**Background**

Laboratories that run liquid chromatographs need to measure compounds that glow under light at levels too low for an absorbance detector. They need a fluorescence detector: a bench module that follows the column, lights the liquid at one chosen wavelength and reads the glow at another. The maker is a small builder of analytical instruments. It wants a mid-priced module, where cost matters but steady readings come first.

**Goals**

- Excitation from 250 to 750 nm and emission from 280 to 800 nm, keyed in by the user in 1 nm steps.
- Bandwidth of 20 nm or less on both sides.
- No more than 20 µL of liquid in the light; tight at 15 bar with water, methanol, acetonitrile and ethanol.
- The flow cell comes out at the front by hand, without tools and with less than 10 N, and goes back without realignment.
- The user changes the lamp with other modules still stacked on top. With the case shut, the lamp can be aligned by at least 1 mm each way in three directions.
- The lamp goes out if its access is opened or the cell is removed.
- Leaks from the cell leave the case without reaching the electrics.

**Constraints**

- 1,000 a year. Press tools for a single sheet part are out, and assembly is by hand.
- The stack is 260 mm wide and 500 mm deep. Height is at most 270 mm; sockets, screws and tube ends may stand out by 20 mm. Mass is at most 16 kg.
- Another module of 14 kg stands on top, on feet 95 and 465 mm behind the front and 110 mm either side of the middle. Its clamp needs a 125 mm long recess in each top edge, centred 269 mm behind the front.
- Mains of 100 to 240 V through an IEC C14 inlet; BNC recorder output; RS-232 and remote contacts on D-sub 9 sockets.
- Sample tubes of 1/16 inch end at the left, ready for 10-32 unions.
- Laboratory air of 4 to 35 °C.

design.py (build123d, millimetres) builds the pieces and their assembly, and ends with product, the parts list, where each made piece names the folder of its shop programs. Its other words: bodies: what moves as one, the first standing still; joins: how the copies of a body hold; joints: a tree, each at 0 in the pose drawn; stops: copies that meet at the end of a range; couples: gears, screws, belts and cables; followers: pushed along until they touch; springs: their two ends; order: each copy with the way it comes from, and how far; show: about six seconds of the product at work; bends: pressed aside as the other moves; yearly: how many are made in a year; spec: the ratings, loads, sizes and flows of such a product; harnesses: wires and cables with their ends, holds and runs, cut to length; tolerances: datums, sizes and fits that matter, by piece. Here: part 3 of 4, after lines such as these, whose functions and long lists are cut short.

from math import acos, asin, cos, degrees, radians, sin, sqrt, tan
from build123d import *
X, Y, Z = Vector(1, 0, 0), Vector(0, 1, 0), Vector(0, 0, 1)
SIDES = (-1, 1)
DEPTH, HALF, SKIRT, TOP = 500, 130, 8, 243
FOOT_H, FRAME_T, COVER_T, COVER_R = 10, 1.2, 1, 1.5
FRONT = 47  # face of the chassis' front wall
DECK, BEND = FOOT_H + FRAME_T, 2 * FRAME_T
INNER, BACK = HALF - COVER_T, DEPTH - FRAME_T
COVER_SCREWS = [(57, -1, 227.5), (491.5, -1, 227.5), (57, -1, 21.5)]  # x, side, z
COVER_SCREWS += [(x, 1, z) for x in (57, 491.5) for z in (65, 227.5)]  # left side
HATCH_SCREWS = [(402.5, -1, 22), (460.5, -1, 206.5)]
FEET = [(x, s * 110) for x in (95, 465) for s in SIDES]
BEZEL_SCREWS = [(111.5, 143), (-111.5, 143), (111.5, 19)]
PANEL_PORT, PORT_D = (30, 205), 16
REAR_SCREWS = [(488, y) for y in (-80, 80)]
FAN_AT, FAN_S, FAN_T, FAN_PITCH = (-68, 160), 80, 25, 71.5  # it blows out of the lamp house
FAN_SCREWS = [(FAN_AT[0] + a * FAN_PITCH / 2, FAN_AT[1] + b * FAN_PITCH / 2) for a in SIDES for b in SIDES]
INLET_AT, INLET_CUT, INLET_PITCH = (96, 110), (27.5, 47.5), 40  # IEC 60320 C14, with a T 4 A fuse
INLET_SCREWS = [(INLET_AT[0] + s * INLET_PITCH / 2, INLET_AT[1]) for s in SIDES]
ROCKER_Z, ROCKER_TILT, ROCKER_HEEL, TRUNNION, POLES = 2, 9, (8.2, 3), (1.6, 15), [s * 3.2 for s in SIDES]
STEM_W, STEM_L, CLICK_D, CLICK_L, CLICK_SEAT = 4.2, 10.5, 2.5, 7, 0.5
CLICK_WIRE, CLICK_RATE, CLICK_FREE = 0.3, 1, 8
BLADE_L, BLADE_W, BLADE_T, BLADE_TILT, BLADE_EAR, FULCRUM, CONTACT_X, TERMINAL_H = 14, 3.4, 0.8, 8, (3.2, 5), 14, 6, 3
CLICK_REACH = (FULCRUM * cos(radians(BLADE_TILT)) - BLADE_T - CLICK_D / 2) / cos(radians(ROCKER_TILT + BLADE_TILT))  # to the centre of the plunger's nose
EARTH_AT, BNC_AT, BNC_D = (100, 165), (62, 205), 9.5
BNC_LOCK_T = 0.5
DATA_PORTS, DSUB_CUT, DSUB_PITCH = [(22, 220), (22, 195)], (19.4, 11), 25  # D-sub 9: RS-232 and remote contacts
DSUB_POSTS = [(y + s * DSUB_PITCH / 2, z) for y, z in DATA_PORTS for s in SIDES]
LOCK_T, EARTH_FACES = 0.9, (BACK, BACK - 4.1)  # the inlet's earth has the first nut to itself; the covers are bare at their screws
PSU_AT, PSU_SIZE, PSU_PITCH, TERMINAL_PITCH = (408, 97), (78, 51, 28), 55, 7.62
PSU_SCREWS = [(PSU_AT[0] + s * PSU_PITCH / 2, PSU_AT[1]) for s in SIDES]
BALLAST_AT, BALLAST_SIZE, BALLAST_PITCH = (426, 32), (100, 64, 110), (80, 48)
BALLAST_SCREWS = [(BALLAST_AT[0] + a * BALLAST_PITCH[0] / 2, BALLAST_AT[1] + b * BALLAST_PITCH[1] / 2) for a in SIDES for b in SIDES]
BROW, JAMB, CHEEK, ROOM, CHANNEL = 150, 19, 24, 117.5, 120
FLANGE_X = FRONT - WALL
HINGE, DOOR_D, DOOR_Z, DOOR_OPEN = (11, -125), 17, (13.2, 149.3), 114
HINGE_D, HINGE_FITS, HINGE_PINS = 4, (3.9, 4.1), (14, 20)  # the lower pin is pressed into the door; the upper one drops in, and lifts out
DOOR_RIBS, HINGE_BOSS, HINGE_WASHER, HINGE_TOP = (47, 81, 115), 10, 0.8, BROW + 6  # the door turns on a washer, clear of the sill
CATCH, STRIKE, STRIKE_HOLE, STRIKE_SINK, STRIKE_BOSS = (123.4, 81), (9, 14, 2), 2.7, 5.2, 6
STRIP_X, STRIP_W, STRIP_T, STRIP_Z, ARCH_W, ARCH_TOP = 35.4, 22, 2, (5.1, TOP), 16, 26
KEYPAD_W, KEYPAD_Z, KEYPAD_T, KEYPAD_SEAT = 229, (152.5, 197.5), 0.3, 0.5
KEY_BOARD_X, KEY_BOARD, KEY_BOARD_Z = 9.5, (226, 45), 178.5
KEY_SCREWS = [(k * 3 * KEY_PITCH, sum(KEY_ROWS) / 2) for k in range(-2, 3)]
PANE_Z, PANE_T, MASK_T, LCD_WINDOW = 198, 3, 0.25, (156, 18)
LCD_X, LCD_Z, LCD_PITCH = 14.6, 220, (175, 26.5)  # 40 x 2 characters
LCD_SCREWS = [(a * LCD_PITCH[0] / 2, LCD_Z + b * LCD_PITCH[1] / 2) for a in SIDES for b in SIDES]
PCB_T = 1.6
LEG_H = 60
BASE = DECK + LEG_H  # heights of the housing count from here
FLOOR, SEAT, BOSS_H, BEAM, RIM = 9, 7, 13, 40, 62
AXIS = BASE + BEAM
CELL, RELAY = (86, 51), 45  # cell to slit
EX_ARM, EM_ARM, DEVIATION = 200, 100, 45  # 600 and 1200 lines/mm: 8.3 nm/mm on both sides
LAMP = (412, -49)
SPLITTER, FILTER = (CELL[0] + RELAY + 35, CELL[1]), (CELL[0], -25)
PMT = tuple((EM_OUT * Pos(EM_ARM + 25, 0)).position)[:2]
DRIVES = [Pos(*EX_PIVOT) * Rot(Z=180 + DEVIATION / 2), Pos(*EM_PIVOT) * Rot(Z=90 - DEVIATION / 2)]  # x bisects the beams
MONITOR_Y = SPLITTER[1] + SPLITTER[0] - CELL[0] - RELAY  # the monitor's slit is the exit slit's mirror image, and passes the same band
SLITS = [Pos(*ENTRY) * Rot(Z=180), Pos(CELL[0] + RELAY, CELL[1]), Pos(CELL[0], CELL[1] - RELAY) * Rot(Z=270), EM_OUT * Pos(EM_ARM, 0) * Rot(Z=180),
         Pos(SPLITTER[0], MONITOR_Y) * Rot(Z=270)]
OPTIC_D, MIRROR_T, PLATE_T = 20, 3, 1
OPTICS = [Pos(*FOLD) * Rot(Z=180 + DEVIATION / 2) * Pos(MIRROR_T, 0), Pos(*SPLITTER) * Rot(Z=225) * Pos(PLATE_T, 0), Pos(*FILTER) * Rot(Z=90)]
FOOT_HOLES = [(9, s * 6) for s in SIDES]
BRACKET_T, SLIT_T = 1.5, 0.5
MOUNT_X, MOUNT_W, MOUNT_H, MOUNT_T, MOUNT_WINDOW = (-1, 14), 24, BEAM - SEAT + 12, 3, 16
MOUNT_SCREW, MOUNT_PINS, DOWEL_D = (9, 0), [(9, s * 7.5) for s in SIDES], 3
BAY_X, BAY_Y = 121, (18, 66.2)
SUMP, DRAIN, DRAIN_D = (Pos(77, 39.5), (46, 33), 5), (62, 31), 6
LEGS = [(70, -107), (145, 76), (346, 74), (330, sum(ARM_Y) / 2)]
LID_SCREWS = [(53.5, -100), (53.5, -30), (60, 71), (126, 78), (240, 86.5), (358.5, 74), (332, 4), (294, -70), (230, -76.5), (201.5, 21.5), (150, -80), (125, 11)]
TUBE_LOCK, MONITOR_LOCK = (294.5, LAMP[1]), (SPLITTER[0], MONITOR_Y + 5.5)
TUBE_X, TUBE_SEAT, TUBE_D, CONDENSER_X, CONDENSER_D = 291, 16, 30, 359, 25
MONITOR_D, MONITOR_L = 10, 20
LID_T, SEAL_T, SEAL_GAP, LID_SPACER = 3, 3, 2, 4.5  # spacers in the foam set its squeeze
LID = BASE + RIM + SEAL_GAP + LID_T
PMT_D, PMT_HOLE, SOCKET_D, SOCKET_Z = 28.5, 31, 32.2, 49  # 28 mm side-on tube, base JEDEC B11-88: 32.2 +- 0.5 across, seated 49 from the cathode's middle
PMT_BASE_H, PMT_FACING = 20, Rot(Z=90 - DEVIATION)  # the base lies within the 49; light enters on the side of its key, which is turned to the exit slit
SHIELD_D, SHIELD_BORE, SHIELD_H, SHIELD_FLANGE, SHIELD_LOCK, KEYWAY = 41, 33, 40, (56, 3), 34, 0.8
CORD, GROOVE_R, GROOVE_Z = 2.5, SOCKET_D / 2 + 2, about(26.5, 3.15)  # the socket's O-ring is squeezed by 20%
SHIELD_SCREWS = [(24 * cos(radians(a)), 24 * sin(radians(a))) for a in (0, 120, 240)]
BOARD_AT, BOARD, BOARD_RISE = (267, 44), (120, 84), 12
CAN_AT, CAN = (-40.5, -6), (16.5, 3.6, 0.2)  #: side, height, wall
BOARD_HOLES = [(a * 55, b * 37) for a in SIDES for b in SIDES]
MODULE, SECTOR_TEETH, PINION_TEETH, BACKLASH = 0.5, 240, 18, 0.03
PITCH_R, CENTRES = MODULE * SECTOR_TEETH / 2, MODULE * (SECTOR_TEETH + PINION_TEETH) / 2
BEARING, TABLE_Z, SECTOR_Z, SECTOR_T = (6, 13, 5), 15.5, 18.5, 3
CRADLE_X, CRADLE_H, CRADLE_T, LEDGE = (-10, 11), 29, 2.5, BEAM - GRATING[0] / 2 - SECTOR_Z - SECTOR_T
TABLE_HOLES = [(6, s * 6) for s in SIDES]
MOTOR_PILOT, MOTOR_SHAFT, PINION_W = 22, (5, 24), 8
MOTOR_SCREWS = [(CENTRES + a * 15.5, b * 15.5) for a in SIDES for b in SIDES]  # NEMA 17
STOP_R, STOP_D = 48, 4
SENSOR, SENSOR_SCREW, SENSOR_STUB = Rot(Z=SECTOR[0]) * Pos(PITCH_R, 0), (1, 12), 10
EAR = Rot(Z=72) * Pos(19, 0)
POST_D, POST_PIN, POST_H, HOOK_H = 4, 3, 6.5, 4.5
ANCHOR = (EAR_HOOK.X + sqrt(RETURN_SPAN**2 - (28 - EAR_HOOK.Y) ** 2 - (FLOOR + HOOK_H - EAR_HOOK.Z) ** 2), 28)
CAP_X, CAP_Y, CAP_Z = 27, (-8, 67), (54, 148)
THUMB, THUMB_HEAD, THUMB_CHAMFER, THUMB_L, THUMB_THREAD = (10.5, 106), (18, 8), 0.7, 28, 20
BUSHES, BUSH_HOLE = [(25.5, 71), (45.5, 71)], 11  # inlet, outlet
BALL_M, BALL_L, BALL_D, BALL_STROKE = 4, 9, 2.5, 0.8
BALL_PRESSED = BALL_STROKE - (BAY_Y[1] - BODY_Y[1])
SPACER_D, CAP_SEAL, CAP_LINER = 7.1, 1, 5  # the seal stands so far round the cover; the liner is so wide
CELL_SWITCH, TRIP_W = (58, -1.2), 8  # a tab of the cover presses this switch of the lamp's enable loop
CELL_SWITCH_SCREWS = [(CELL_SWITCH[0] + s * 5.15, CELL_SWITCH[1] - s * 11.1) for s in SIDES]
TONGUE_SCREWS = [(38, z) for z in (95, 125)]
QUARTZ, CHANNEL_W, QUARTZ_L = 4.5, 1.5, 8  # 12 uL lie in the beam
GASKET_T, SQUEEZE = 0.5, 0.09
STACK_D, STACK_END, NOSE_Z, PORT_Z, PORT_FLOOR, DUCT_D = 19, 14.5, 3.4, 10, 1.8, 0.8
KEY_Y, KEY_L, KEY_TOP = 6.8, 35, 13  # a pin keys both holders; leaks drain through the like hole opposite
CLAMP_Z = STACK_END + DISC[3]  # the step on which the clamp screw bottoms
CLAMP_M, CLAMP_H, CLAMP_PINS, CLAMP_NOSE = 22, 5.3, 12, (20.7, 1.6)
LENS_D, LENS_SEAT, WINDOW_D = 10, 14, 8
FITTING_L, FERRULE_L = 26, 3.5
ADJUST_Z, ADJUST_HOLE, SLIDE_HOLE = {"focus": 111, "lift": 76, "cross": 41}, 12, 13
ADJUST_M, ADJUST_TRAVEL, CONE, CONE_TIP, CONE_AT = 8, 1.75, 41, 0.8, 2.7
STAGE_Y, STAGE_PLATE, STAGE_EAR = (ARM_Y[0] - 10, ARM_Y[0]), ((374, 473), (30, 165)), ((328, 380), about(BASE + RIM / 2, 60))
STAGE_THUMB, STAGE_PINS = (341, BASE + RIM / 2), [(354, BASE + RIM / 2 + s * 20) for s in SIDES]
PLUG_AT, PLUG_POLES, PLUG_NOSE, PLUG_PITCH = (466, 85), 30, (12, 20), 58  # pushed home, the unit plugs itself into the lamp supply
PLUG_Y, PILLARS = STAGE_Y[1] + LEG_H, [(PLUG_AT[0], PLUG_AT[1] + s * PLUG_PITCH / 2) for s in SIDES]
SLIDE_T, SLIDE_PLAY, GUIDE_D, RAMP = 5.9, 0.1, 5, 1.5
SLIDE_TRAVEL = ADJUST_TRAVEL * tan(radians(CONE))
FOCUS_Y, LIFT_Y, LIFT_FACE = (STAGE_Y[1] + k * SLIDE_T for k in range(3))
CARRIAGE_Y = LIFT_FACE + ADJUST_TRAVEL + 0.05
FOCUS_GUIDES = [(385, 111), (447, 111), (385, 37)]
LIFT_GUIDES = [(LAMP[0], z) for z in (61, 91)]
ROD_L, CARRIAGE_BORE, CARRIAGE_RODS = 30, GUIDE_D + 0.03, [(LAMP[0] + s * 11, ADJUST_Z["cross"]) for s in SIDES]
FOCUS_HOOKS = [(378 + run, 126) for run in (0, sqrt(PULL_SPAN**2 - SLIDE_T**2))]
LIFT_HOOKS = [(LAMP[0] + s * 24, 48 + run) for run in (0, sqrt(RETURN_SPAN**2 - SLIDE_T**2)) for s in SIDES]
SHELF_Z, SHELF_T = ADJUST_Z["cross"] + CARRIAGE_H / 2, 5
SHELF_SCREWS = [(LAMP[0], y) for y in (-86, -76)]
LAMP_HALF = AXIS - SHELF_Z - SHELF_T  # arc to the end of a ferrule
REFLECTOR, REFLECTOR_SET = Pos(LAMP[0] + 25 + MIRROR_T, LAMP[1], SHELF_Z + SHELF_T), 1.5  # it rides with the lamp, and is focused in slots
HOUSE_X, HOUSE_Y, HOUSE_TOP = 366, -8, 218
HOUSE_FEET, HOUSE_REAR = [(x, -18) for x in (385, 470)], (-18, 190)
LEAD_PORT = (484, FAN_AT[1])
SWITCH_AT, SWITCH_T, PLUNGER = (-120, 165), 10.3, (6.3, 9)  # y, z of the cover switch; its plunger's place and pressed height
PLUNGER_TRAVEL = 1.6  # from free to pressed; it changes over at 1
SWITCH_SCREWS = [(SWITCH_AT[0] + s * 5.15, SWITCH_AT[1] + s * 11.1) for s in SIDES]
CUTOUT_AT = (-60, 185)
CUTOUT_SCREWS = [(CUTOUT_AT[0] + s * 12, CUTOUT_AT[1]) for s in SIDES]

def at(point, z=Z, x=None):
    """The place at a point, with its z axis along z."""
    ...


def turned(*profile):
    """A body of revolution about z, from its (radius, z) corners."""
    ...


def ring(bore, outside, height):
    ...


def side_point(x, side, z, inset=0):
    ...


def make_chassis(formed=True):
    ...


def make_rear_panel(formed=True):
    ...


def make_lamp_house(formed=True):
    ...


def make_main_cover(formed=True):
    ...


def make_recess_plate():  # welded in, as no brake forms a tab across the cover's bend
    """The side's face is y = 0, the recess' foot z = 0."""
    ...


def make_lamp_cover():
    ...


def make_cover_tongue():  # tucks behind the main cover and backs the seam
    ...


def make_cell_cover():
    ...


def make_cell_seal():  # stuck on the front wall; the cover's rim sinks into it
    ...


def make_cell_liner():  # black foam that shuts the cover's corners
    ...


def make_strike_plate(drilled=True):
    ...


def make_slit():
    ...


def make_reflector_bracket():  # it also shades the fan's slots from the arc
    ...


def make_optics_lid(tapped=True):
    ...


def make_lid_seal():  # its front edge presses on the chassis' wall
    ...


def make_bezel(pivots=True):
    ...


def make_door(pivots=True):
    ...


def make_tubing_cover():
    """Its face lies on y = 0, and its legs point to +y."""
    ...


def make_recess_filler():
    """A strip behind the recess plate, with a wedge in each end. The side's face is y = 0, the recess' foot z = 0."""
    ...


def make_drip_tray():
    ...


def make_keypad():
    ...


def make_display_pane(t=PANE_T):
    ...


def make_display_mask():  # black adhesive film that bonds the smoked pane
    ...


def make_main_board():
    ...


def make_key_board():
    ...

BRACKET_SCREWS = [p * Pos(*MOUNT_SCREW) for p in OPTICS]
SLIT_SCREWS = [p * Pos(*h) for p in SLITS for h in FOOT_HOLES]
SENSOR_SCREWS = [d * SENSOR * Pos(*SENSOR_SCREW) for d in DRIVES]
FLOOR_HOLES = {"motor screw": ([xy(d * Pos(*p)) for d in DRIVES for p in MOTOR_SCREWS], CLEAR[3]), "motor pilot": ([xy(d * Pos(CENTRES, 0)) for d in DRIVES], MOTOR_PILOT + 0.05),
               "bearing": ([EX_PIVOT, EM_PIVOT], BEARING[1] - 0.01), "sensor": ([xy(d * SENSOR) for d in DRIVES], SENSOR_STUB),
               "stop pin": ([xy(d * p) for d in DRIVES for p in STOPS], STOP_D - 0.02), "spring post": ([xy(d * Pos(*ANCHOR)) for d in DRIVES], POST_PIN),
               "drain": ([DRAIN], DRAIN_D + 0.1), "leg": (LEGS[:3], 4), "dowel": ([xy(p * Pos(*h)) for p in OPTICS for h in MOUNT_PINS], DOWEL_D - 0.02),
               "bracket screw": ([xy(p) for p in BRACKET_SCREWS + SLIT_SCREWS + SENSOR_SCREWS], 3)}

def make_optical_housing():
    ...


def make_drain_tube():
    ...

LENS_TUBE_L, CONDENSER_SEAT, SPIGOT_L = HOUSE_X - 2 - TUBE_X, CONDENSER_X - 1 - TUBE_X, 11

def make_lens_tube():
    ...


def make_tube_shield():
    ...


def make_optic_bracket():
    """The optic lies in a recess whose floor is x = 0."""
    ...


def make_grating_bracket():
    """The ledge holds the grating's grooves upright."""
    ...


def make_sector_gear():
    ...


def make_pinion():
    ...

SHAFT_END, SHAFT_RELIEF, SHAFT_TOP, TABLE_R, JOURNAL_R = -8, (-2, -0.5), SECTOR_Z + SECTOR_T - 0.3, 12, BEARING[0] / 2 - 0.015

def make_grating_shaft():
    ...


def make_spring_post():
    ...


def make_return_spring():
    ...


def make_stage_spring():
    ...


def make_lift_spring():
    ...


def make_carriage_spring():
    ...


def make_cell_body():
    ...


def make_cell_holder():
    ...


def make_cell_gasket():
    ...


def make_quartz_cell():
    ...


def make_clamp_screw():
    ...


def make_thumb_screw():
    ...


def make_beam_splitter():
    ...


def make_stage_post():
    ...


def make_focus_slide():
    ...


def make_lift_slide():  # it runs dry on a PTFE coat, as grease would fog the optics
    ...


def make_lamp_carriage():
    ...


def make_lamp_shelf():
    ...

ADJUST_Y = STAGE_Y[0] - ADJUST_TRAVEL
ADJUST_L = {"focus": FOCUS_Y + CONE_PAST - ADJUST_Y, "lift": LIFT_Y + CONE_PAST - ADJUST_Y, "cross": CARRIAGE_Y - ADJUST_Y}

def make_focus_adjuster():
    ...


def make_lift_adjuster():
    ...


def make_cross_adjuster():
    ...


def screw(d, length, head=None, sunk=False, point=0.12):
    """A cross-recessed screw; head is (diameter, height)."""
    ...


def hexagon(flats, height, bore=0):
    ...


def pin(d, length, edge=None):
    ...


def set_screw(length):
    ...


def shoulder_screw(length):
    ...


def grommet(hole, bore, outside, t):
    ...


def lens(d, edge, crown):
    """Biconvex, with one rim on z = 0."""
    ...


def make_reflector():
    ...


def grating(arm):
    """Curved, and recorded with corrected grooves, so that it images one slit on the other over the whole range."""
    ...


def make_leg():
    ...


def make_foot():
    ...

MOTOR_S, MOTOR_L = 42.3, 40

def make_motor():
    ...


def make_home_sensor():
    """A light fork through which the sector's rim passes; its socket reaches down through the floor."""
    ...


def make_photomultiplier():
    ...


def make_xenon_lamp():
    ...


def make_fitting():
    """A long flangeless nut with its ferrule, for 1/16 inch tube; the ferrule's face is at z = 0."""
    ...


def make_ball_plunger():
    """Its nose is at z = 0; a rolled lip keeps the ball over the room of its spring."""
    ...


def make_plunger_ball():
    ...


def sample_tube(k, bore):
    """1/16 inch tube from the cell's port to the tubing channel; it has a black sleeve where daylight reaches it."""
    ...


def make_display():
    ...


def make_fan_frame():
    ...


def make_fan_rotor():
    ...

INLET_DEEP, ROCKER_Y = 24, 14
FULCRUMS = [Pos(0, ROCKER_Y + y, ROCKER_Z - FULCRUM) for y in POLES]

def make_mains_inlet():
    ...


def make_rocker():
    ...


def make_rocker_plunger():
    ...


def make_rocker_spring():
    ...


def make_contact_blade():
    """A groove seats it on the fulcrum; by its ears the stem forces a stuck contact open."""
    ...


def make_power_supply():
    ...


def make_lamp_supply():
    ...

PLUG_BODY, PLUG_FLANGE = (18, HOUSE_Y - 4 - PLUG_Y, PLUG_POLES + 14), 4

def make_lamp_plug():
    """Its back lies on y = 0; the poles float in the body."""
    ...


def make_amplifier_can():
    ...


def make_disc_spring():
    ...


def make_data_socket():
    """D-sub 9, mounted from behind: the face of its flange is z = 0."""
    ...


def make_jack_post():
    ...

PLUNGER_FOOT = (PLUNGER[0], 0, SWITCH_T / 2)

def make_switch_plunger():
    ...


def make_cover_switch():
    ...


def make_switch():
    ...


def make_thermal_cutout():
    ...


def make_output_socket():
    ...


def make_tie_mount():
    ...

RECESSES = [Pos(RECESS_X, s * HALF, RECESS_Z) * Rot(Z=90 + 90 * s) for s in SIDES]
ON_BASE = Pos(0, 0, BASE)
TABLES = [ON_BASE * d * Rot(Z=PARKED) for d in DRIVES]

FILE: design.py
MOTORS = [ON_BASE * d * Pos(CENTRES, 0) * Rot(Z=turn) for d, turn in zip(DRIVES, (-90, 0))]
IN_CELL = Pos(*CELL, AXIS)
HOLDERS = [IN_CELL * Rot(X=180), IN_CELL]
ON_BAY = at((CELL[0], BAY_Y[1], AXIS), -Y)
ON_FRONT = lambda x, z: at((x, 0, z), -X, -Y)
ON_REAR = lambda y, z: at((DEPTH, y, z), X, Y)
ROCKER = ON_REAR(*INLET_AT) * Pos(0, ROCKER_Y, ROCKER_Z) * Rot(Y=-ROCKER_TILT)  # off
CLICKS = [ROCKER * Pos(0, y, -CLICK_REACH) for y in POLES]
BLADES = [ON_REAR(*INLET_AT) * p * Rot(Y=BLADE_TILT) for p in FULCRUMS]
ON_SWITCH, ON_CELL_SWITCH = at((HOUSE_X - SWITCH_T, *SWITCH_AT), X, Z), at((*CELL_SWITCH, BASE), -Z, -Y)
ON_PLUG = Pos(PLUG_AT[0], PLUG_Y, PLUG_AT[1])
ON_DATA = [ON_REAR(*p) * Pos(0, 0, -FRAME_T) for p in DATA_PORTS]
LAMP_ENDS = [at((*LAMP, SHELF_Z), -Z), Pos(*LAMP, AXIS + LAMP_HALF)]  # cathode, anode
ON_CUTOUT = at((HOUSE_X, *CUTOUT_AT), -X, Y)
ON_BALLAST, ON_PSU = Pos(*BALLAST_AT, DECK), Pos(*PSU_AT, DECK)
BOARD_Z = LID - LID_T + BOARD_RISE
POSTS = ([t * EAR * at((0, 0, SECTOR_Z), -Z) for t in TABLES] + [ON_BASE * d * Pos(*ANCHOR, FLOOR) for d in DRIVES]
         + [at((x, y, z), Y) for (x, z), y in zip(FOCUS_HOOKS + LIFT_HOOKS, (FOCUS_Y, *[LIFT_Y] * 3, *[LIFT_FACE] * 2))])
HOOKS = [(p * Pos(0, 0, HOOK_H)).position for p in POSTS]
SPRING_ENDS = [(HOOKS[a], HOOKS[b]) for a, b in ((2, 0), (3, 1), (4, 5), (6, 8), (7, 9))]
SPRING_PLACES = [at(a + (b - a).normalized() * POST_D / 2, b - a) for a, b in SPRING_ENDS]
TIE_MOUNTS = [at((x, y, z), Z, along) for x, y, z, along in ((265, 105, DECK, Y), (150, 105, DECK, Y), (110, 30, LID, X), (350, 50, LID, X))]
TIE_MOUNTS += [at((x, y, z), Y, along) for x, y, z, along in ((430, 64, 100, Z), (462, 64, 65, Z), (425, HOUSE_Y, 200, X))] + [at((112, 60, DECK), Z, Y)]

if __name__ == "__main__":
    m3 = {length: screw(3, length) for length in (4, 5, 6, 8, 10, 16)}
    thumb, nut3, lock4 = make_thumb_screw(), hexagon(5.5, 2.4, 3), ring(4.1, 7.6, LOCK_T)
    port = grommet(PORT_D, 12, 19.5, FRAME_T)
    m4, truss, tapping = screw(4, 8), screw(4, 8, (9.5, 2.6)), screw(2.9, 8, (5.5, 2.4), point=0.8)
    nut4, strip, filler, bush = hexagon(7, 3.2, 4), make_tubing_cover(), make_recess_filler(), grommet(BUSH_HOLE, 3, 15.5, COVER_T)
    sector, shaft, grating_bracket, pinion, motor = make_sector_gear(), make_grating_shaft(), make_grating_bracket(), make_pinion(), make_motor()
    slit, optic_bracket, post, spring, holder, guide = make_slit(), make_optic_bracket(), make_spring_post(), make_return_spring(), make_cell_holder(), shoulder_screw(SLIDE_T + SLIDE_PLAY)
    outer_ring = turned((4.85, -4), (6.5, -4), (6.5, 0), (7.5, 0), (7.5, 1), (4.85, 1))
    inner_ring = turned((3, -4), (4.8, -4), (4.8, 1), (3, 1))
    bearings = [ON_BASE * d * p for d in DRIVES for p in (Pos(0, 0, BOSS_H), Rot(X=180))]
    on_optic = [ON_BASE * p * at((0, 0, BEAM), -X) for p in OPTICS]
    from_below = lambda places: [at((x, y, FOOT_H), -Z) * m4 for x, y in places]
    assembly = Compound(children=[
        make_chassis(),  # Chassis-1
        make_rear_panel(),  # Rear panel-1
        *from_below(REAR_SCREWS),  # Rear screw
        *[Pos(x, y, FOOT_H) * make_foot() for x, y in FEET],  # Foot
        *[at((x, y, FOOT_H - 2.8), -Z) * m4 for x, y in FEET],  # Foot screw
        make_main_cover(),  # Main cover-1
        *[p * make_recess_plate() for p in RECESSES],  # Recess plate
        *[p * filler for p in RECESSES],  # Recess filler
        make_lamp_cover(),  # Lamp cover-1
        make_cover_tongue(),  # Cover tongue-1

        *[at(side_point(*p), Y * p[1]) * truss for p in COVER_SCREWS],  # Cover screw
        *[at(side_point(*p), -Y) * truss for p in HATCH_SCREWS],  # Lamp cover screw
        make_bezel(),  # Bezel-1
        *[at((FLANGE_X, y, z), -X) * truss for y, z in BEZEL_SCREWS],  # Bezel screw
        *[Pos(STRIP_X, s * HALF) * Rot(Z=90 + 90 * s) * strip for s in SIDES],  # Tubing cover
        make_door(),  # Door-1
        Pos(*HINGE, SKIRT + 0.6) * pin(HINGE_D, HINGE_PINS[0]),  # Hinge pin-1
        Pos(*HINGE, DOOR_Z[1] - HINGE_BOSS + 1.5) * pin(HINGE_D, HINGE_PINS[1]),  # Drop pin-1
        Pos(*HINGE, DOOR_Z[0] - HINGE_WASHER) * ring(4.3, 9, HINGE_WASHER),  # Hinge washer-1
        at((JAMB, *CATCH), -X) * pin(6, 3, 0.15),  # Door magnet-1
        at((JAMB, *CATCH), -X, Y) * make_strike_plate(),  # Strike plate-1
        at((JAMB + 0.1, *CATCH), -X) * screw(2.5, 10, (5, 1.5), True, 1.2),  # Strike screw-1
        ON_FRONT(KEYPAD_SEAT, sum(KEYPAD_Z) / 2) * make_keypad(),  # Keypad-1
        ON_FRONT(PANE_T, 0) * make_display_pane(),  # Display pane-1
        ON_FRONT(PANE_T + MASK_T, 0) * make_display_mask(),  # Display mask-1
        ON_FRONT(KEY_BOARD_X + PCB_T, KEY_BOARD_Z) * make_key_board(),  # Key board-1
        *[at((KEY_BOARD_X + PCB_T, y, z), X) * tapping for y, z in KEY_SCREWS],  # Key board screw
        ON_FRONT(LCD_X, LCD_Z) * make_display(),  # Display-1
        *[at((LCD_X + PCB_T, y, z), X) * tapping for y, z in LCD_SCREWS],  # Display screw
        at((FRONT, *PANEL_PORT), -X) * port,  # Panel grommet-1
        make_drip_tray(),  # Drip tray-1
        ON_BASE * make_optical_housing(),  # Optical housing-1
        *[Pos(x, y, DECK) * make_leg() for x, y in LEGS],  # Leg
        *from_below(LEGS),  # Leg screw
        Pos(*DRAIN, BASE + SUMP[2] - 0.5) * make_drain_tube(),  # Drain tube-1
        *[p * outer_ring for p in bearings],  # Bearing outer ring
        *[p * inner_ring for p in bearings],  # Bearing inner ring
        *[t * shaft for t in TABLES],  # Grating shaft
        *[t * at((0, 0, -1), -Z) * hexagon(8, 6.2, 5) for t in TABLES],  # Shaft nut
        *[t * Pos(0, 0, SECTOR_Z) * sector for t in TABLES],  # Sector gear
        *[t * Pos(0, 0, SECTOR_Z + SECTOR_T) * grating_bracket for t in TABLES],  # Grating bracket
        *[t * Pos(x, y, SECTOR_Z + SECTOR_T + CRADLE_T) * m3[8] for t in TABLES for x, y in TABLE_HOLES],  # Table screw
        TABLES[0] * Pos(0, 0, BEAM) * grating(EX_ARM),  # Excitation grating-1
        TABLES[1] * Pos(0, 0, BEAM) * grating(EM_ARM),  # Emission grating-1
        *[p * motor for p in MOTORS],  # Stepper motor
        *[p * Pos(0, 0, -MOTOR_L) * pin(MOTOR_SHAFT[0], MOTOR_SHAFT[1] + MOTOR_L, 0.3) for p in MOTORS],  # Motor shaft
        *[ON_BASE * d * Pos(CENTRES, 0, MOTOR_SHAFT[1] - PINION_W) * Rot(Z=180 / PINION_TEETH) * pinion for d in DRIVES],  # Pinion
        *[Pos(x, y, BASE + SEAT) * m3[10] for x, y in FLOOR_HOLES["motor screw"][0]],  # Motor screw
        *[Pos(x, y, BASE + 2) * pin(STOP_D, 20) for x, y in FLOOR_HOLES["stop pin"][0]],  # Stop pin
        *[ON_BASE * d * SENSOR * Pos(0, 0, SEAT) * make_home_sensor() for d in DRIVES],  # Home sensor
        *[ON_BASE * p * Pos(0, 0, SEAT + 3) * m3[8] for p in SENSOR_SCREWS],  # Sensor screw
        *[p * post for p in POSTS],  # Spring post
        *[p * spring for p in SPRING_PLACES[:2]],  # Return spring
        SPRING_PLACES[2] * make_stage_spring(),  # Stage spring-1
        *[p * make_lift_spring() for p in SPRING_PLACES[3:]],  # Lift spring
        *[ON_BASE * p * Pos(0, 0, SEAT) * slit for p in SLITS],  # Slit
        *[ON_BASE * p * Pos(0, 0, SEAT + SLIT_T) * m3[6] for p in SLIT_SCREWS],  # Slit screw
        *[ON_BASE * p * Pos(0, 0, SEAT) * optic_bracket for p in OPTICS],  # Optic bracket
        *[ON_BASE * p * Pos(0, 0, SEAT + MOUNT_T) * m3[10] for p in BRACKET_SCREWS],  # Bracket screw
        *[Pos(x, y, BASE + 0.5) * pin(DOWEL_D, 10) for x, y in FLOOR_HOLES["dowel"][0]],  # Bracket pin
        on_optic[0] * pin(OPTIC_D, MIRROR_T, 0.2),  # Fold mirror-1
        on_optic[1] * make_beam_splitter(),  # Beam splitter-1
        on_optic[2] * pin(OPTIC_D, 2, 0.2),  # Cut-off filter-1
        at((TUBE_X, LAMP[1], AXIS), X) * make_lens_tube(),  # Lens tube-1
        at((TUBE_X + CONDENSER_SEAT, LAMP[1], AXIS), X) * lens(CONDENSER_D, 2, 2.8),  # Condenser-1
        at((SPLITTER[0], MONITOR_Y, AXIS), Y) * pin(MONITOR_D - 0.04, MONITOR_L, 0.5),
        *[Pos(*p, AXIS + d / 2 - 0.02 + 12) * set_screw(12) for p, d in ((TUBE_LOCK, TUBE_SEAT), (MONITOR_LOCK, MONITOR_D))],  # Lock screw
        Pos(0, 0, LID - LID_T) * make_optics_lid(),  # Optics lid-1
        Pos(0, 0, LID - LID_T - SEAL_T) * make_lid_seal(),  # Lid seal-1
        *[Pos(x, y, BASE + RIM) * ring(3.2, LID_SPACER, SEAL_GAP) for x, y in LID_SCREWS],  # Lid spacer
        *[Pos(x, y, LID) * m3[10] for x, y in LID_SCREWS],  # Lid screw
        Pos(*PMT, LID) * make_tube_shield(),  # Tube shield-1
        *[Pos(PMT[0] + x, PMT[1] + y, LID + SHIELD_FLANGE[1]) * m3[6] for x, y in SHIELD_SCREWS],  # Shield screw
        Pos(*PMT, AXIS) * make_photomultiplier(),
        Pos(*PMT, LID) * PMT_FACING * at((KEYWAY - SOCKET_D / 2 - 5, 0, SHIELD_LOCK), -X) * set_screw(5),  # Socket screw-1
        Pos(*PMT, LID + sum(GROOVE_Z) / 2) * Torus((SOCKET_D / 2 + GROOVE_R) / 2, CORD / 2),  # Socket O-ring-1
        ON_CELL_SWITCH * make_switch(),  # Cell switch-1
        ON_CELL_SWITCH * make_switch_plunger(),  # Switch plunger-1
        *[at((x, y, BASE - SWITCH_T), -Z) * m3[16] for x, y in CELL_SWITCH_SCREWS],  # Cell switch screw
        *[Pos(BOARD_AT[0] + x, BOARD_AT[1] + y, LID - LID_T) * ring(3, 4.2, BOARD_RISE) for x, y in BOARD_HOLES],  # Board standoff
        Pos(*BOARD_AT, BOARD_Z) * make_main_board(),  # Main board-1
        Pos(*BOARD_AT, BOARD_Z + PCB_T) * Pos(*CAN_AT) * make_amplifier_can(),  # Amplifier can-1
        *[Pos(BOARD_AT[0] + x, BOARD_AT[1] + y, BOARD_Z + PCB_T) * m3[6] for x, y in BOARD_HOLES],  # Board screw
        ON_BAY * make_ball_plunger(),  # Ball plunger-1
        ON_BAY * Pos(0, 0, -BALL_PRESSED) * make_plunger_ball(),  # Plunger ball-1
        IN_CELL * make_cell_body(),  # Cell body-1
        *[p * holder for p in HOLDERS],  # Cell holder
        *[p * Pos(0, 0, (QUARTZ_L - SQUEEZE) / 2) * make_cell_gasket() for p in HOLDERS],  # Cell gasket
        IN_CELL * make_quartz_cell(),  # Quartz cell-1
        IN_CELL * Pos(0, KEY_Y, KEY_TOP - KEY_L) * pin(DOWEL_D, KEY_L),  # Cell pin-1
        IN_CELL * Pos(0, 0, STACK_END) * make_disc_spring(),  # Disc spring-1
        IN_CELL * Pos(0, 0, CLAMP_Z) * make_clamp_screw(),  # Clamp screw-1
        *[IN_CELL * at(way * LENS_SEAT, way) * lens(LENS_D, 1.5, 1.6) for way in (X, -Y)],  # Cell lens
        *[IN_CELL * at((-PORT_FLOOR, 0, s * PORT_Z), -X) * make_fitting() for s in SIDES],  # Tube fitting
        sample_tube(0, 0.25),  # Inlet tube-1
        sample_tube(1, 0.5),  # Outlet tube-1
        make_cell_cover(),  # Cell cover-1
        make_cell_liner(),  # Cell liner-1
        make_cell_seal(),  # Cell seal-1
        *[at((x, CAP_Y[1], z), Y) * m3[6] for x, z in TONGUE_SCREWS],  # Cell cover screw
        at((CAP_X, *THUMB), X) * ring(4.2, SPACER_D, FRONT - CAP_X),  # Cover spacer-1
        *[at((CAP_X, *p), -X) * bush for p in BUSHES],  # Tube bush
        at((CAP_X, *THUMB), -X) * thumb,  # Thumb screw-1
        at((STAGE_THUMB[0], STAGE_Y[0], STAGE_THUMB[1]), -Y) * thumb,  # Thumb screw-2
        Pos(0, STAGE_Y[0]) * make_stage_post(),  # Stage post-1
        *[at((x, STAGE_Y[0], z), Y) * pin(STOP_D, 20) for x, z in STAGE_PINS],  # Stage pin
        *[at((x, PLUG_Y, z), -Y) * make_leg() for x, z in PILLARS],  # Plug pillar
        ON_PLUG * make_lamp_plug(),  # Lamp plug-1
        *[at((x, PLUG_Y + PLUG_FLANGE, z), Y) * screw(4, 10) for x, z in PILLARS],  # Plug screw
        Pos(0, FOCUS_Y) * make_focus_slide(),  # Focus slide-1
        *[at((x, FOCUS_Y, z), Y) * guide for x, z in FOCUS_GUIDES],  # Focus guide
        Pos(0, LIFT_Y) * make_lift_slide(),  # Lift slide-1
        *[at((x, LIFT_Y, z), Y) * guide for x, z in LIFT_GUIDES],  # Lift guide
        Pos(0, CARRIAGE_Y) * make_lamp_carriage(),  # Lamp carriage-1
        *[at((x, LIFT_FACE, z), Y) * shoulder_screw(ROD_L) for x, z in CARRIAGE_RODS],  # Carriage guide
        *[at((x, LIFT_FACE + ROD_L, z), -Y) * make_carriage_spring() for x, z in CARRIAGE_RODS],  # Carriage spring
        at((LAMP[0], ADJUST_Y, ADJUST_Z["focus"]), -Y) * make_focus_adjuster(),  # Focus adjuster-1
        at((LAMP[0], ADJUST_Y, ADJUST_Z["lift"]), -Y) * make_lift_adjuster(),  # Vertical adjuster-1
        at((LAMP[0], ADJUST_Y, ADJUST_Z["cross"]), -Y) * make_cross_adjuster(),  # Horizontal adjuster-1
        Pos(0, 0, SHELF_Z) * make_lamp_shelf(),  # Lamp shelf-1
        *[Pos(x, y, SHELF_Z + SHELF_T) * m3[10] for x, y in SHELF_SCREWS],  # Shelf screw
        Pos(*LAMP, AXIS) * make_xenon_lamp(),  # Xenon lamp-1
        *[p * lock4 for p in LAMP_ENDS],  # Lamp washer
        *[p * Pos(0, 0, LOCK_T) * nut4 for p in LAMP_ENDS],  # Lamp nut
        REFLECTOR * make_reflector_bracket(),  # Reflector bracket-1
        REFLECTOR * at((0, 0, LAMP_HALF), -X) * make_reflector(),  # Reflector-1
        *[REFLECTOR * Pos(x, y, BRACKET_T) * m3[10] for x, y in FOOT_HOLES],  # Reflector screw
        *[REFLECTOR * at((x, y, -SHELF_T), -Z) * nut3 for x, y in FOOT_HOLES],  # Reflector nut
        make_lamp_house(),  # Lamp house-1
        *from_below(HOUSE_FEET),  # House screw
        ON_REAR(*HOUSE_REAR) * m4,  # House rear screw-1
        at((LEAD_PORT[0], HOUSE_Y, LEAD_PORT[1]), Y) * port,  # Lead grommet-1
        ON_SWITCH * make_cover_switch(),  # Cover switch-1
        *[at((HOUSE_X - SWITCH_T, y, z), -X) * m3[16] for y, z in SWITCH_SCREWS],  # Switch screw
        at((HOUSE_X + FRAME_T, *SWITCH_SCREWS[1]), X) * ring(3.2, 7, 0.5),  # Switch washer-1
        at((HOUSE_X + FRAME_T + 0.5, *SWITCH_SCREWS[1]), X) * nut3,  # Switch nut-1
        ON_CUTOUT * make_thermal_cutout(),  # Thermal cut-out-1
        *[at((HOUSE_X - 0.8, y, z), -X) * m3[5] for y, z in CUTOUT_SCREWS],  # Cut-out screw
        at((BACK, *FAN_AT), -X, Y) * make_fan_frame(),  # Fan-1
        at((BACK, *FAN_AT), -X, Y) * make_fan_rotor(),  # Fan rotor-1
        *[ON_REAR(*p) * screw(5.5, 9.5, (10.4, 4.5), point=0.8) for p in FAN_SCREWS],  # Fan screw
        ON_REAR(*INLET_AT) * make_mains_inlet(),  # Mains inlet-1
        ROCKER * make_rocker(),  # Mains rocker-1
        *[p * make_rocker_plunger() for p in CLICKS],  # Rocker plunger
        *[p * Pos(0, 0, CLICK_L) * make_rocker_spring() for p in CLICKS],  # Rocker spring
        *[p * make_contact_blade() for p in BLADES],  # Contact blade
        *[ON_REAR(*p) * Pos(0, 0, 3) * m3[8] for p in INLET_SCREWS],  # Inlet screw
        at((DEPTH, *EARTH_AT), -X) * turned((0, 0), (2, 0), (2, 11.5), (1.55, 12), (0, 12)),  # Earth stud-1
        *[at((x, *EARTH_AT), -X) * lock4 for x in EARTH_FACES],  # Earth washer
        *[at((x - LOCK_T, *EARTH_AT), -X) * nut4 for x in EARTH_FACES],  # Earth nut
        ON_REAR(*BNC_AT) * make_output_socket(),  # Output socket-1
        at((BACK, *BNC_AT), -X) * ring(BNC_D + 0.2, 12.8, BNC_LOCK_T),  # Socket washer-1
        at((BACK - BNC_LOCK_T, *BNC_AT), -X) * hexagon(12.7, 2.4, BNC_D),  # Socket nut-1
        *[p * make_data_socket() for p in ON_DATA],  # Data socket
        *[ON_REAR(*p) * make_jack_post() for p in DSUB_POSTS],  # Jack post
        ON_PSU * make_power_supply(),  # Power supply-1
        *[at((x, y, FOOT_H), -Z) * m3[4] for x, y in PSU_SCREWS],  # Supply screw
        ON_BALLAST * make_lamp_supply(),  # Lamp supply-1
        *from_below(BALLAST_SCREWS),  # Lamp supply screw
        *[p * make_tie_mount() for p in TIE_MOUNTS],  # Tie mount
    ])


# ---- The product

def copies(name, count):
    return [f"{name}-{k + 1}" for k in range(count)]


def put(what, way=None, travel=30, **more):
    what = [what] if isinstance(what, str) else what
    return {"put": what, **({"from": list(way), "travel": travel} if way else {}), **more}


def group(name, steps, way=None, travel=30, **more):
    return [{"group": name, "steps": steps}, put("@" + name, way, travel, **more)]


def made(names, material, finish, **more):
    return {name: {"folder": name.lower().replace(" ", "_"), "material": material, "finish": finish, **more} for name in names.split(", ")}


def bought(names, what, finish=None, material=None, grams=None, **more):
    about_it = {key: value for key, value in (("finish", finish), ("material", material), ("grams", grams)) if value}
    return {name: {"bought": what, **about_it, **more} for name in names.split(", ")}


def thread(male, d, start, end, pitch=None):
    return {"male": male, "d": d, "pitch": pitch or {3: 0.5, 4: 0.7, 5: 0.8, 6: 1}[d], "from": list(start), "to": list(end)}


def on_z(male, d, start, end, pitch=None, spots=((0, 0),)):
    return [thread(male, d, (x, y, start), (x, y, end), pitch) for x, y in spots]


def point(place, *local):
    return list((place * Pos(*local or (0, 0, 0))).position)


def way(place, vector):
    return list(Vector(point(place, *vector)) - place.position)


GREY, BEIGE, GREEN, BLACKENED = "#cfcdca paint", "#cdb58a plastic", "#3f8269 plastic", "black paint"
INLET = f"IEC appliance inlet with switch and fuse, C14, 10 A, screwed, rocker 3 N on springs of {CLICK_RATE} N/mm, free length {CLICK_FREE}"
pieces = {
    **made("Chassis, Rear panel, Lamp house", "galvanised steel DX51D", "zinc steel"),
    **made("Main cover, Recess plate, Lamp cover, Cover tongue", "steel DC01", GREY),
    **made("Cell cover", "steel DC01", "#dcd7c9 paint"),
    **made("Strike plate", "steel DC01", "nickel"),
    **made("Slit", "steel DC01", "blackened steel"),
    **made("Reflector bracket, Optics lid", "aluminium 5052-H32", "black anodised aluminium"),
    **made("Lid seal, Cell seal, Cell liner", "foam", "black foam"),
    **made("Bezel, Door, Recess filler", "ABS V0", BEIGE),
    **made("Tubing cover", "ABS", GREEN),
    **made("Drip tray", "PP", "#d2d0cc plastic"),
    **made("Keypad", "PC", "#d5d5da plastic", flexible=True),
    **made("Display pane", "PC", "#14181c clear plastic"),
    **made("Display mask", "PET", "black plastic"),
    **made("Main board, Key board", "FR4", "green"),
    **made("Optical housing", "aluminium A356", BLACKENED),
    **made("Lens tube, Tube shield, Cell body, Stage post, Lamp carriage, Optic bracket, Grating bracket", "aluminium 6061-T6", "black anodised aluminium"),
    **made("Lift slide", "aluminium 6061-T6", BLACKENED),
    **made("Drain tube", "stainless steel 304", "stainless steel"),
    **made("Sector gear", "brass C260", "brass"),
    **made("Focus slide", "brass C360", "brass"),
    **made("Pinion", "alloy steel 42CrMo4", "blackened steel"),
    **made("Spring post", "stainless steel 303", "stainless steel"),
    **made("Grating shaft", "stainless steel 303", "stainless steel", threads=on_z(True, 5, SHAFT_RELIEF[0], SHAFT_END)),
    **made("Return spring, Stage spring, Lift spring, Carriage spring", "stainless steel 304", "stainless steel"),
    **made("Cell holder", "PEEK", "#b9a68a plastic"),
    **made("Cell gasket", "PTFE", "white plastic"),
    **made("Quartz cell, Beam splitter", "quartz glass", "clear"),
    **made("Clamp screw", "stainless steel 303", "stainless steel", threads=on_z(True, CLAMP_M, CLAMP_NOSE[1], CLAMP_H, 1)),
    **made("Thumb screw", "stainless steel 303", "stainless steel", threads=on_z(True, 4, THUMB_THREAD - THUMB_L, -THUMB_L)),
    **made("Lamp shelf", "ceramic steatite", "white ceramic"),
    **{f"{name} adjuster": {"folder": f"{kind}_adjuster", "material": "free-cutting steel 11SMnPb30", "finish": "blackened steel", "threads": on_z(True, ADJUST_M, -2, 4 - ADJUST_L[kind], 1)}
       for name, kind in (("Focus", "focus"), ("Vertical", "lift"), ("Horizontal", "cross"))},
    **bought("Supply screw", "ISO7045 M3x4"),
    **bought("Cut-out screw", "ISO7045 M3x5"),
    **bought("Shield screw, Slit screw, Board screw, Cell cover screw", "ISO7045 M3x6"),
    **bought("Table screw, Sensor screw, Inlet screw", "ISO7045 M3x8"),
    **bought("Motor screw, Lid screw, Shelf screw, Bracket screw, Reflector screw", "ISO7045 M3x10"),
    **bought("Switch screw, Cell switch screw", "ISO7045 M3x16"),
    **bought("Switch washer", "ISO7089 M3"),
    **bought("Switch nut, Reflector nut", "ISO4032 M3"),
    **bought("Rear screw, Foot screw, Leg screw, House screw, House rear screw, Lamp supply screw", "ISO7045 M4x8"),
    **bought("Plug screw", "ISO7045 M4x10"),
    **bought("Cover screw, Lamp cover screw, Bezel screw", "truss head screw M4x8, cross recess", "chrome", "steel", 1.6, threads=on_z(True, 4, 0, -8)),
    **bought("Key board screw, Display screw", "TAPPING 2.9x8"),
    **bought("Fan screw", "TAPPING 5.5x9.5"),
    **bought("Strike screw", "WOOD 2.5x10"),
    **bought("Lock screw", "ISO4026 M3x12"),
    **bought("Socket screw", "ISO4026 M3x5"),
    **bought("Socket O-ring", "ORING 31.5x2.5", "black rubber", "rubber NBR"),
    **bought("Hinge pin", "knurled pin for plastics 4 x 14, one end knurled to 4.15", "stainless steel", "stainless steel 303", 1.4),
    **bought("Hinge washer", "NYLON M4"),
    **bought("Stop pin, Stage pin, Drop pin", "ISO2338 4x20"),
    **bought("Bracket pin", "ISO2338 3x10"),
    **bought("Cell pin", "ISO2338 3x35", "stainless steel", "stainless steel 303"),
    **bought("Door magnet", "MAGNET 6x3"),
    **bought("Lamp nut, Earth nut", "ISO4032 M4"),
    **bought("Shaft nut", "ISO7040 M5"),
    **bought("Earth washer", "spring lock washer M4, DIN 127 B, 4.1 x 7.6 x 0.9", "zinc steel", "zinc steel", 0.19),
    **bought("Lamp washer", "spring lock washer M4, DIN 127 B, stainless, 4.1 x 7.6 x 0.9", "stainless steel", "stainless spring steel 301", 0.19),
    **bought("Earth stud", "STUD M4x12"),
    **bought("Board standoff", "STANDOFF M3x12"),
    **bought("Cover spacer", "self-clinching spacer 4.2 x 20, unthreaded", "zinc steel", "steel", 4),
    **bought("Lid spacer", "round spacer M3 x 2, bore 3.2, outside 4.5, brass", "nickel", "brass", 0.13),
    **bought("Leg, Plug pillar", "male-female hexagon standoff M4 x 60 + 7, 7 across flats, steel", "zinc steel", "steel", 20, threads=on_z(True, 4, LEG_H, LEG_H + 7) + on_z(False, 4, 0, 10)),
    **bought("Foot", "rubber foot 20 x 10, screw hole M4, 9 kg", "black rubber", "rubber", 3.4),
    **bought("Focus guide, Lift guide", "shoulder screw 5 x 6, M4, short thread", "blackened steel", "alloy steel 12.9", 3.2, threads=on_z(True, 4, 0, -5)),
    **bought("Carriage guide", "shoulder screw 5 x 30, M4, short thread", "blackened steel", "alloy steel 12.9", 7, threads=on_z(True, 4, 0, -5)),

    **bought("Bearing outer ring, Bearing inner ring", "flanged ball bearing F686 ZZ, 6 x 13 x 5", "steel", "bearing steel", 1.4),
    **bought("Stepper motor", "NEMA 17 stepper motor 42 x 40 with socket, round shaft 5, 0.42 N m, 12 V 3 W", "black paint", "laminated steel", 276,
             threads=on_z(False, 3, 0, -4.5, spots=[(x - CENTRES, y) for x, y in MOTOR_SCREWS])),
    **bought("Motor shaft", "NEMA 17 stepper motor 42 x 40 with socket, round shaft 5, 0.42 N m, 12 V 3 W", "ground steel", "stainless steel 303", 4),
    **bought("Home sensor", "slotted photo-interrupter 5 V 0.1 W, 6 mm slot, with socket", "black plastic", "PC", 3),
    **bought("Excitation grating", "aberration-corrected concave holographic grating for 45 degrees of deviation, 26 x 26, 600 lines/mm, R216", "chrome", "glass", 10),
    **bought("Emission grating", "aberration-corrected concave holographic grating for 45 degrees of deviation, 26 x 26, 1200 lines/mm, R108", "chrome", "glass", 10),
    **bought("Fold mirror", "UV aluminium flat mirror 20 x 3", "chrome", "glass", 2.3),
    **bought("Reflector", "UV aluminium concave mirror 20, R25", "chrome", "quartz glass", 3),
    **bought("Cut-off filter", "long-pass filter on fused silica 20 x 2, 245 nm", "clear", "quartz glass", 1.4),
    **bought("Condenser", "fused silica biconvex lens 25, f 30", "clear", "quartz glass", 5),
    **bought("Cell lens", "fused silica biconvex lens 10, f 10", "clear", "quartz glass", 0.5),
    **bought("Monitor photodiode", "UV silicon photodiode in a 10 mm barrel, with a coaxial lead", "aluminium", "aluminium", 4),
    **bought("Photomultiplier", "side-on photomultiplier 28 mm, 185 to 900 nm, on its screened high-voltage socket 12 V 0.5 W, SMA anode output", "dark grey plastic", "glass", 95),
    **bought("Amplifier can", "board-level shield can 16.5 x 16.5 x 3.6, tinned steel", "tin", "steel", 0.8),
    **bought("Xenon lamp", "xenon short-arc lamp 20 V 150 W, ozone-free", "clear", "quartz glass", 45,
             threads=on_z(True, 4, LAMP_HALF, LAMP_HALF + 12) + on_z(True, 4, -LAMP_HALF, -LAMP_HALF - 12)),
    **bought("Lamp supply", "enclosed xenon lamp supply with igniter, 100 to 240 V in, 150 W 7.5 A out at a shrouded socket; 20 kV pulse on the anode, cathode earthed", "aluminium", "aluminium", 900,
             threads=on_z(False, 4, 0, 8, spots=[(x - BALLAST_AT[0], y - BALLAST_AT[1]) for x, y in BALLAST_SCREWS])),
    **bought("Lamp plug", "high-voltage plug 30 kV 10 A, two floating poles, with potted silicone leads", "white plastic", "PPS-GF40", 60),
    **bought("Power supply", "enclosed power supply 12 V 25 W, 2.1 A, 78 x 51 x 28", "aluminium", "aluminium", 170, threads=on_z(False, 3, 0, 4, spots=[(s * PSU_PITCH / 2, 0) for s in SIDES])),
    **bought("Fan", "axial fan 80 x 80 x 25, 12 V, 64 m3/h", "black plastic", "PBT-GF30", 43.5),
    **bought("Fan rotor", "axial fan 80 x 80 x 25, 12 V, 64 m3/h", "dark grey plastic", "PBT-GF30", 30),
    **bought("Mains inlet", INLET, "black plastic", "PA6", 26.8),
    **bought("Mains rocker", INLET, "red plastic", "PC", 1.5),
    **bought("Rocker plunger", INLET, "white plastic", "PA6", 0.05),
    **bought("Rocker spring", INLET, "steel", "spring steel", 0.04),
    **bought("Contact blade", INLET, "silver", "brass", 0.5),
    **bought("Cover switch", "snap-action microswitch V3, plunger, gold contacts 0.1 A, tabs 4.8", "black plastic", "PBT", 6.2),
    **bought("Cell switch", "snap-action microswitch V3, pin plunger, gold contacts 0.1 A, tabs 4.8", "black plastic", "PBT", 6.1),
    **bought("Switch plunger", "snap-action microswitch V3, pin plunger, gold contacts 0.1 A, tabs 4.8", "red plastic", "PBT", 0.1),
    **bought("Thermal cut-out", "bimetal disc thermostat, 80 C, opens when hot, manual reset, gold contacts 0.1 A", "black plastic", "phenolic", 6),
    **bought("Output socket", "BNC panel socket, insulated, 3/8-32", "nickel", "brass", 8, threads=on_z(True, BNC_D, 0, -9, 0.794)),
    **bought("Socket nut", "BNC panel nut 3/8-32", "nickel", "brass", 1.2, threads=on_z(False, BNC_D, 0, 2.4, 0.794)),
    **bought("Socket washer", "toothed lock washer 3/8 inch, 9.7 x 12.8 x 0.5", "nickel", "phosphor bronze", 0.2),
    **bought("Data socket", "D-sub 9 panel socket, solder cups, M3 nuts in its flange", "nickel", "steel", 7, threads=on_z(False, 3, 0, -3, spots=[(s * DSUB_PITCH / 2, 0) for s in SIDES])),
    **bought("Jack post", "D-sub jack post, M3 x 5, 5 across flats", "nickel", "brass", 0.9, threads=on_z(True, 3, 0, -5)),
    **bought("Display", "LCD module with I2C backpack 4002, 40 x 2, 5 V 0.8 W", "dark green plastic", "glass", 75),
    **bought("Tube fitting", "long flangeless fitting M6 with ferrule, for 1/16 inch tube", "#b9a68a plastic", "PEEK", 1, threads=on_z(True, 6, FERRULE_L, FITTING_L - 8)),
    **bought("Inlet tube", "PTFE tubing 1/16 inch x 0.25, black-sleeved", "black rubber", "PTFE", 2, flexible=True, tube=3),
    **bought("Outlet tube", "PTFE tubing 1/16 inch x 0.5, black-sleeved", "black rubber", "PTFE", 2, flexible=True, tube=3),
    **bought("Disc spring", "disc spring DIN 2093 C 18, 18 x 9.2 x 0.45, free height 1.05, 205 N at 0.6", "stainless steel", "stainless spring steel 301", 0.65),
    **bought("Ball plunger", "ball plunger M4 x 9, slot, stainless, 4 to 9 N", "stainless steel", "stainless steel 303", 0.67, threads=on_z(True, BALL_M, -BALL_L, 0)),
    **bought("Plunger ball", "ball plunger M4 x 9, slot, stainless, 4 to 9 N", "stainless steel", "stainless steel 420", 0.064),
    **bought("Tube bush", "rubber grommet for an 11 mm hole, 11 x 3, 1 mm panel", "black rubber", "rubber", 0.9, flexible=True),
    **bought("Panel grommet, Lead grommet", "silicone grommet for a 16 mm hole, 16 x 12, 1.2 mm panel", "black rubber", "silicone", 1.3, flexible=True),
    **bought("Tie mount", "self-adhesive cable tie mount 19 x 19", "white plastic", "PA6", 1),
}

DRIVE_NAMES = ("excitation", "emission")
CELL_STACK = ["Cell holder-1", "Cell gasket-1", "Quartz cell-1", "Cell gasket-2", "Cell holder-2", "Disc spring-1", "Clamp screw-1"]
TUBES = ["Inlet tube-1", "Outlet tube-1"]
ADJUSTERS = {"focus": "Focus adjuster-1", "lift": "Vertical adjuster-1", "cross": "Horizontal adjuster-1"}
ADJUST_TURN, THUMB_TURN, CELL_DRAW, RATIO = ADJUST_TRAVEL * 360, 3600, 75, SECTOR_TEETH / PINION_TEETH
SLIDES = {"focus": ("frame", "Focus slide-1", X, SLIDE_TRAVEL), "lift": ("focus slide", "Lift slide-1", Z, SLIDE_TRAVEL), "cross": ("lift slide", "Lamp carriage-1", Y, ADJUST_TRAVEL)}
FOCUS_POSTS, LIFT_POSTS = copies("Spring post", 8)[5:], copies("Spring post", 10)[8:]
MAINS_ON, CLICK_SPRINGS = 2 * ROCKER_TILT, copies("Rocker spring", 2)
CLICK_PAIRS = [[f"Rocker plunger-{k}", f"Contact blade-{k}"] for k in (1, 2)]

bodies = {
    "frame": ["Chassis-1"],
    "door": ["Door-1", "Door magnet-1", "Hinge pin-1", "Drop pin-1"],
    "cell": ["Cell body-1", "Cell pin-1", *CELL_STACK, *TUBES, "Cell cover-1", "Cell liner-1", "Cover spacer-1", *[c for name in ("Cell lens", "Tube fitting", "Cell cover screw", "Tube bush") for c in copies(name, 2)]],
    "thumb screw": ["Thumb screw-1"],
    "focus slide": ["Focus slide-1", *copies("Lift guide", 2), *FOCUS_POSTS],
    "lift slide": ["Lift slide-1", *copies("Carriage guide", 2), *LIFT_POSTS],
    "cross slide": ["Lamp carriage-1", "Lamp shelf-1", "Xenon lamp-1", "Reflector bracket-1", "Reflector-1",
                    *[c for name in ("Shelf screw", "Lamp washer", "Lamp nut", "Reflector screw", "Reflector nut") for c in copies(name, 2)]],
    **{f"{kind} adjuster": [copy] for kind, copy in ADJUSTERS.items()},
    "fan rotor": ["Fan rotor-1"],
    "rocker": ["Mains rocker-1", *CLICK_SPRINGS],
    "plunger": ["Switch plunger-1"],
    "cell ball": ["Plunger ball-1"],
}
joins = [["Cover tongue-1", "Lamp cover-1", "weld"], ["Keypad-1", "Bezel-1", "glue"], ["Door magnet-1", "Door-1", "glue"],
         ["Display mask-1", "Bezel-1", "glue"], ["Display pane-1", "Display mask-1", "glue"],
         ["Panel grommet-1", "Chassis-1", "snap"], ["Lead grommet-1", "Lamp house-1", "snap"], ["Drip tray-1", "Chassis-1", "rests"],
         ["Drain tube-1", "Optical housing-1", "glue"], ["Condenser-1", "Lens tube-1", "glue"], ["Lid seal-1", "Optics lid-1", "glue"],
         ["Cell seal-1", "Chassis-1", "glue"], ["Cell liner-1", "Cell cover-1", "glue"], ["Cell pin-1", "Cell body-1", "press"], ["Hinge pin-1", "Door-1", "press"], ["Drop pin-1", "Door-1", "rests"],
         ["Amplifier can-1", "Main board-1", "solder"], ["Cover spacer-1", "Cell cover-1", "press"], ["Earth stud-1", "Rear panel-1", "press"], ["Reflector-1", "Reflector bracket-1", "glue"],
         *[[optic, f"Optic bracket-{k}", "glue"] for k, optic in enumerate(("Fold mirror-1", "Beam splitter-1", "Cut-off filter-1"), 1)],
         *[[f"Recess filler-{k}", f"Recess plate-{k}", "glue"] for k in (1, 2)],
         *[[tube, f"Tube fitting-{k}", "crimp"] for k, tube in enumerate(TUBES, 1)],  # the nut squeezes a ferrule onto the tube, and can be undone
         *[[f"Spring post-{k}", host, "press"] for k, host in enumerate((*copies("Sector gear", 2), *["Optical housing-1"] * 2, "Stage post-1", *["Focus slide-1"] * 3, *["Lift slide-1"] * 2), 1)],
         *[[f"Tie mount-{k}", host, "glue"] for k, host in enumerate(["Chassis-1"] * 2 + ["Optics lid-1"] * 2 + ["Lamp supply-1"] * 2 + ["Lamp house-1", "Chassis-1"], 1)],
         *[[copy, host, how] for name, count, host, how in (
             ("Recess plate", 2, "Main cover-1", "weld"), ("Tubing cover", 2, "Bezel-1", "snap"), ("Cell lens", 2, "Cell body-1", "glue"),
             ("Tube bush", 2, "Cell cover-1", "snap"), ("Stop pin", 4, "Optical housing-1", "press"), ("Bearing outer ring", 4, "Optical housing-1", "press"),
             ("Stage pin", 2, "Optical housing-1", "press"), ("Bracket pin", 6, "Optical housing-1", "press"), ("Board standoff", 4, "Optics lid-1", "press")) for copy in copies(name, count)]]
joints = [
    {"name": "door", "type": "hinge", "on": "frame", "moves": "door", "at": [*HINGE, BROW], "axis": list(Z), "range": [0, DOOR_OPEN], "holds_by": ["Door magnet-1", "Strike plate-1"]},
    {"name": "cell", "type": "slide", "on": "frame", "moves": "cell", "at": [*CELL, AXIS], "axis": list(-X), "range": [0, CELL_DRAW], "comes_out": True, "after": {"door": DOOR_OPEN, "thumb screw": THUMB_TURN}},
    {"name": "thumb screw", "type": "screw", "on": "frame", "moves": "thumb screw", "at": [CAP_X, *THUMB], "axis": list(-X), "pitch": 0.7, "range": [0, THUMB_TURN], "comes_out": True, "after": {"door": DOOR_OPEN}},
    {"name": "cell switch", "type": "slide", "on": "frame", "moves": "plunger", "at": point(ON_CELL_SWITCH, *PLUNGER_FOOT), "axis": list(-X), "range": [0, PLUNGER_TRAVEL]},
    {"name": "cell ball", "type": "slide", "on": "frame", "moves": "cell ball", "at": point(ON_BAY), "axis": list(-Y), "range": [BALL_PRESSED - BALL_STROKE, BALL_PRESSED]},
    {"name": "fan", "type": "hinge", "on": "frame", "moves": "fan rotor", "at": [BACK, *FAN_AT], "axis": list(X)},
    {"name": "mains", "type": "hinge", "on": "frame", "moves": "rocker", "at": point(ROCKER), "axis": way(ROCKER, Y), "range": [0, MAINS_ON], "holds_by": CLICK_PAIRS[0]},
]
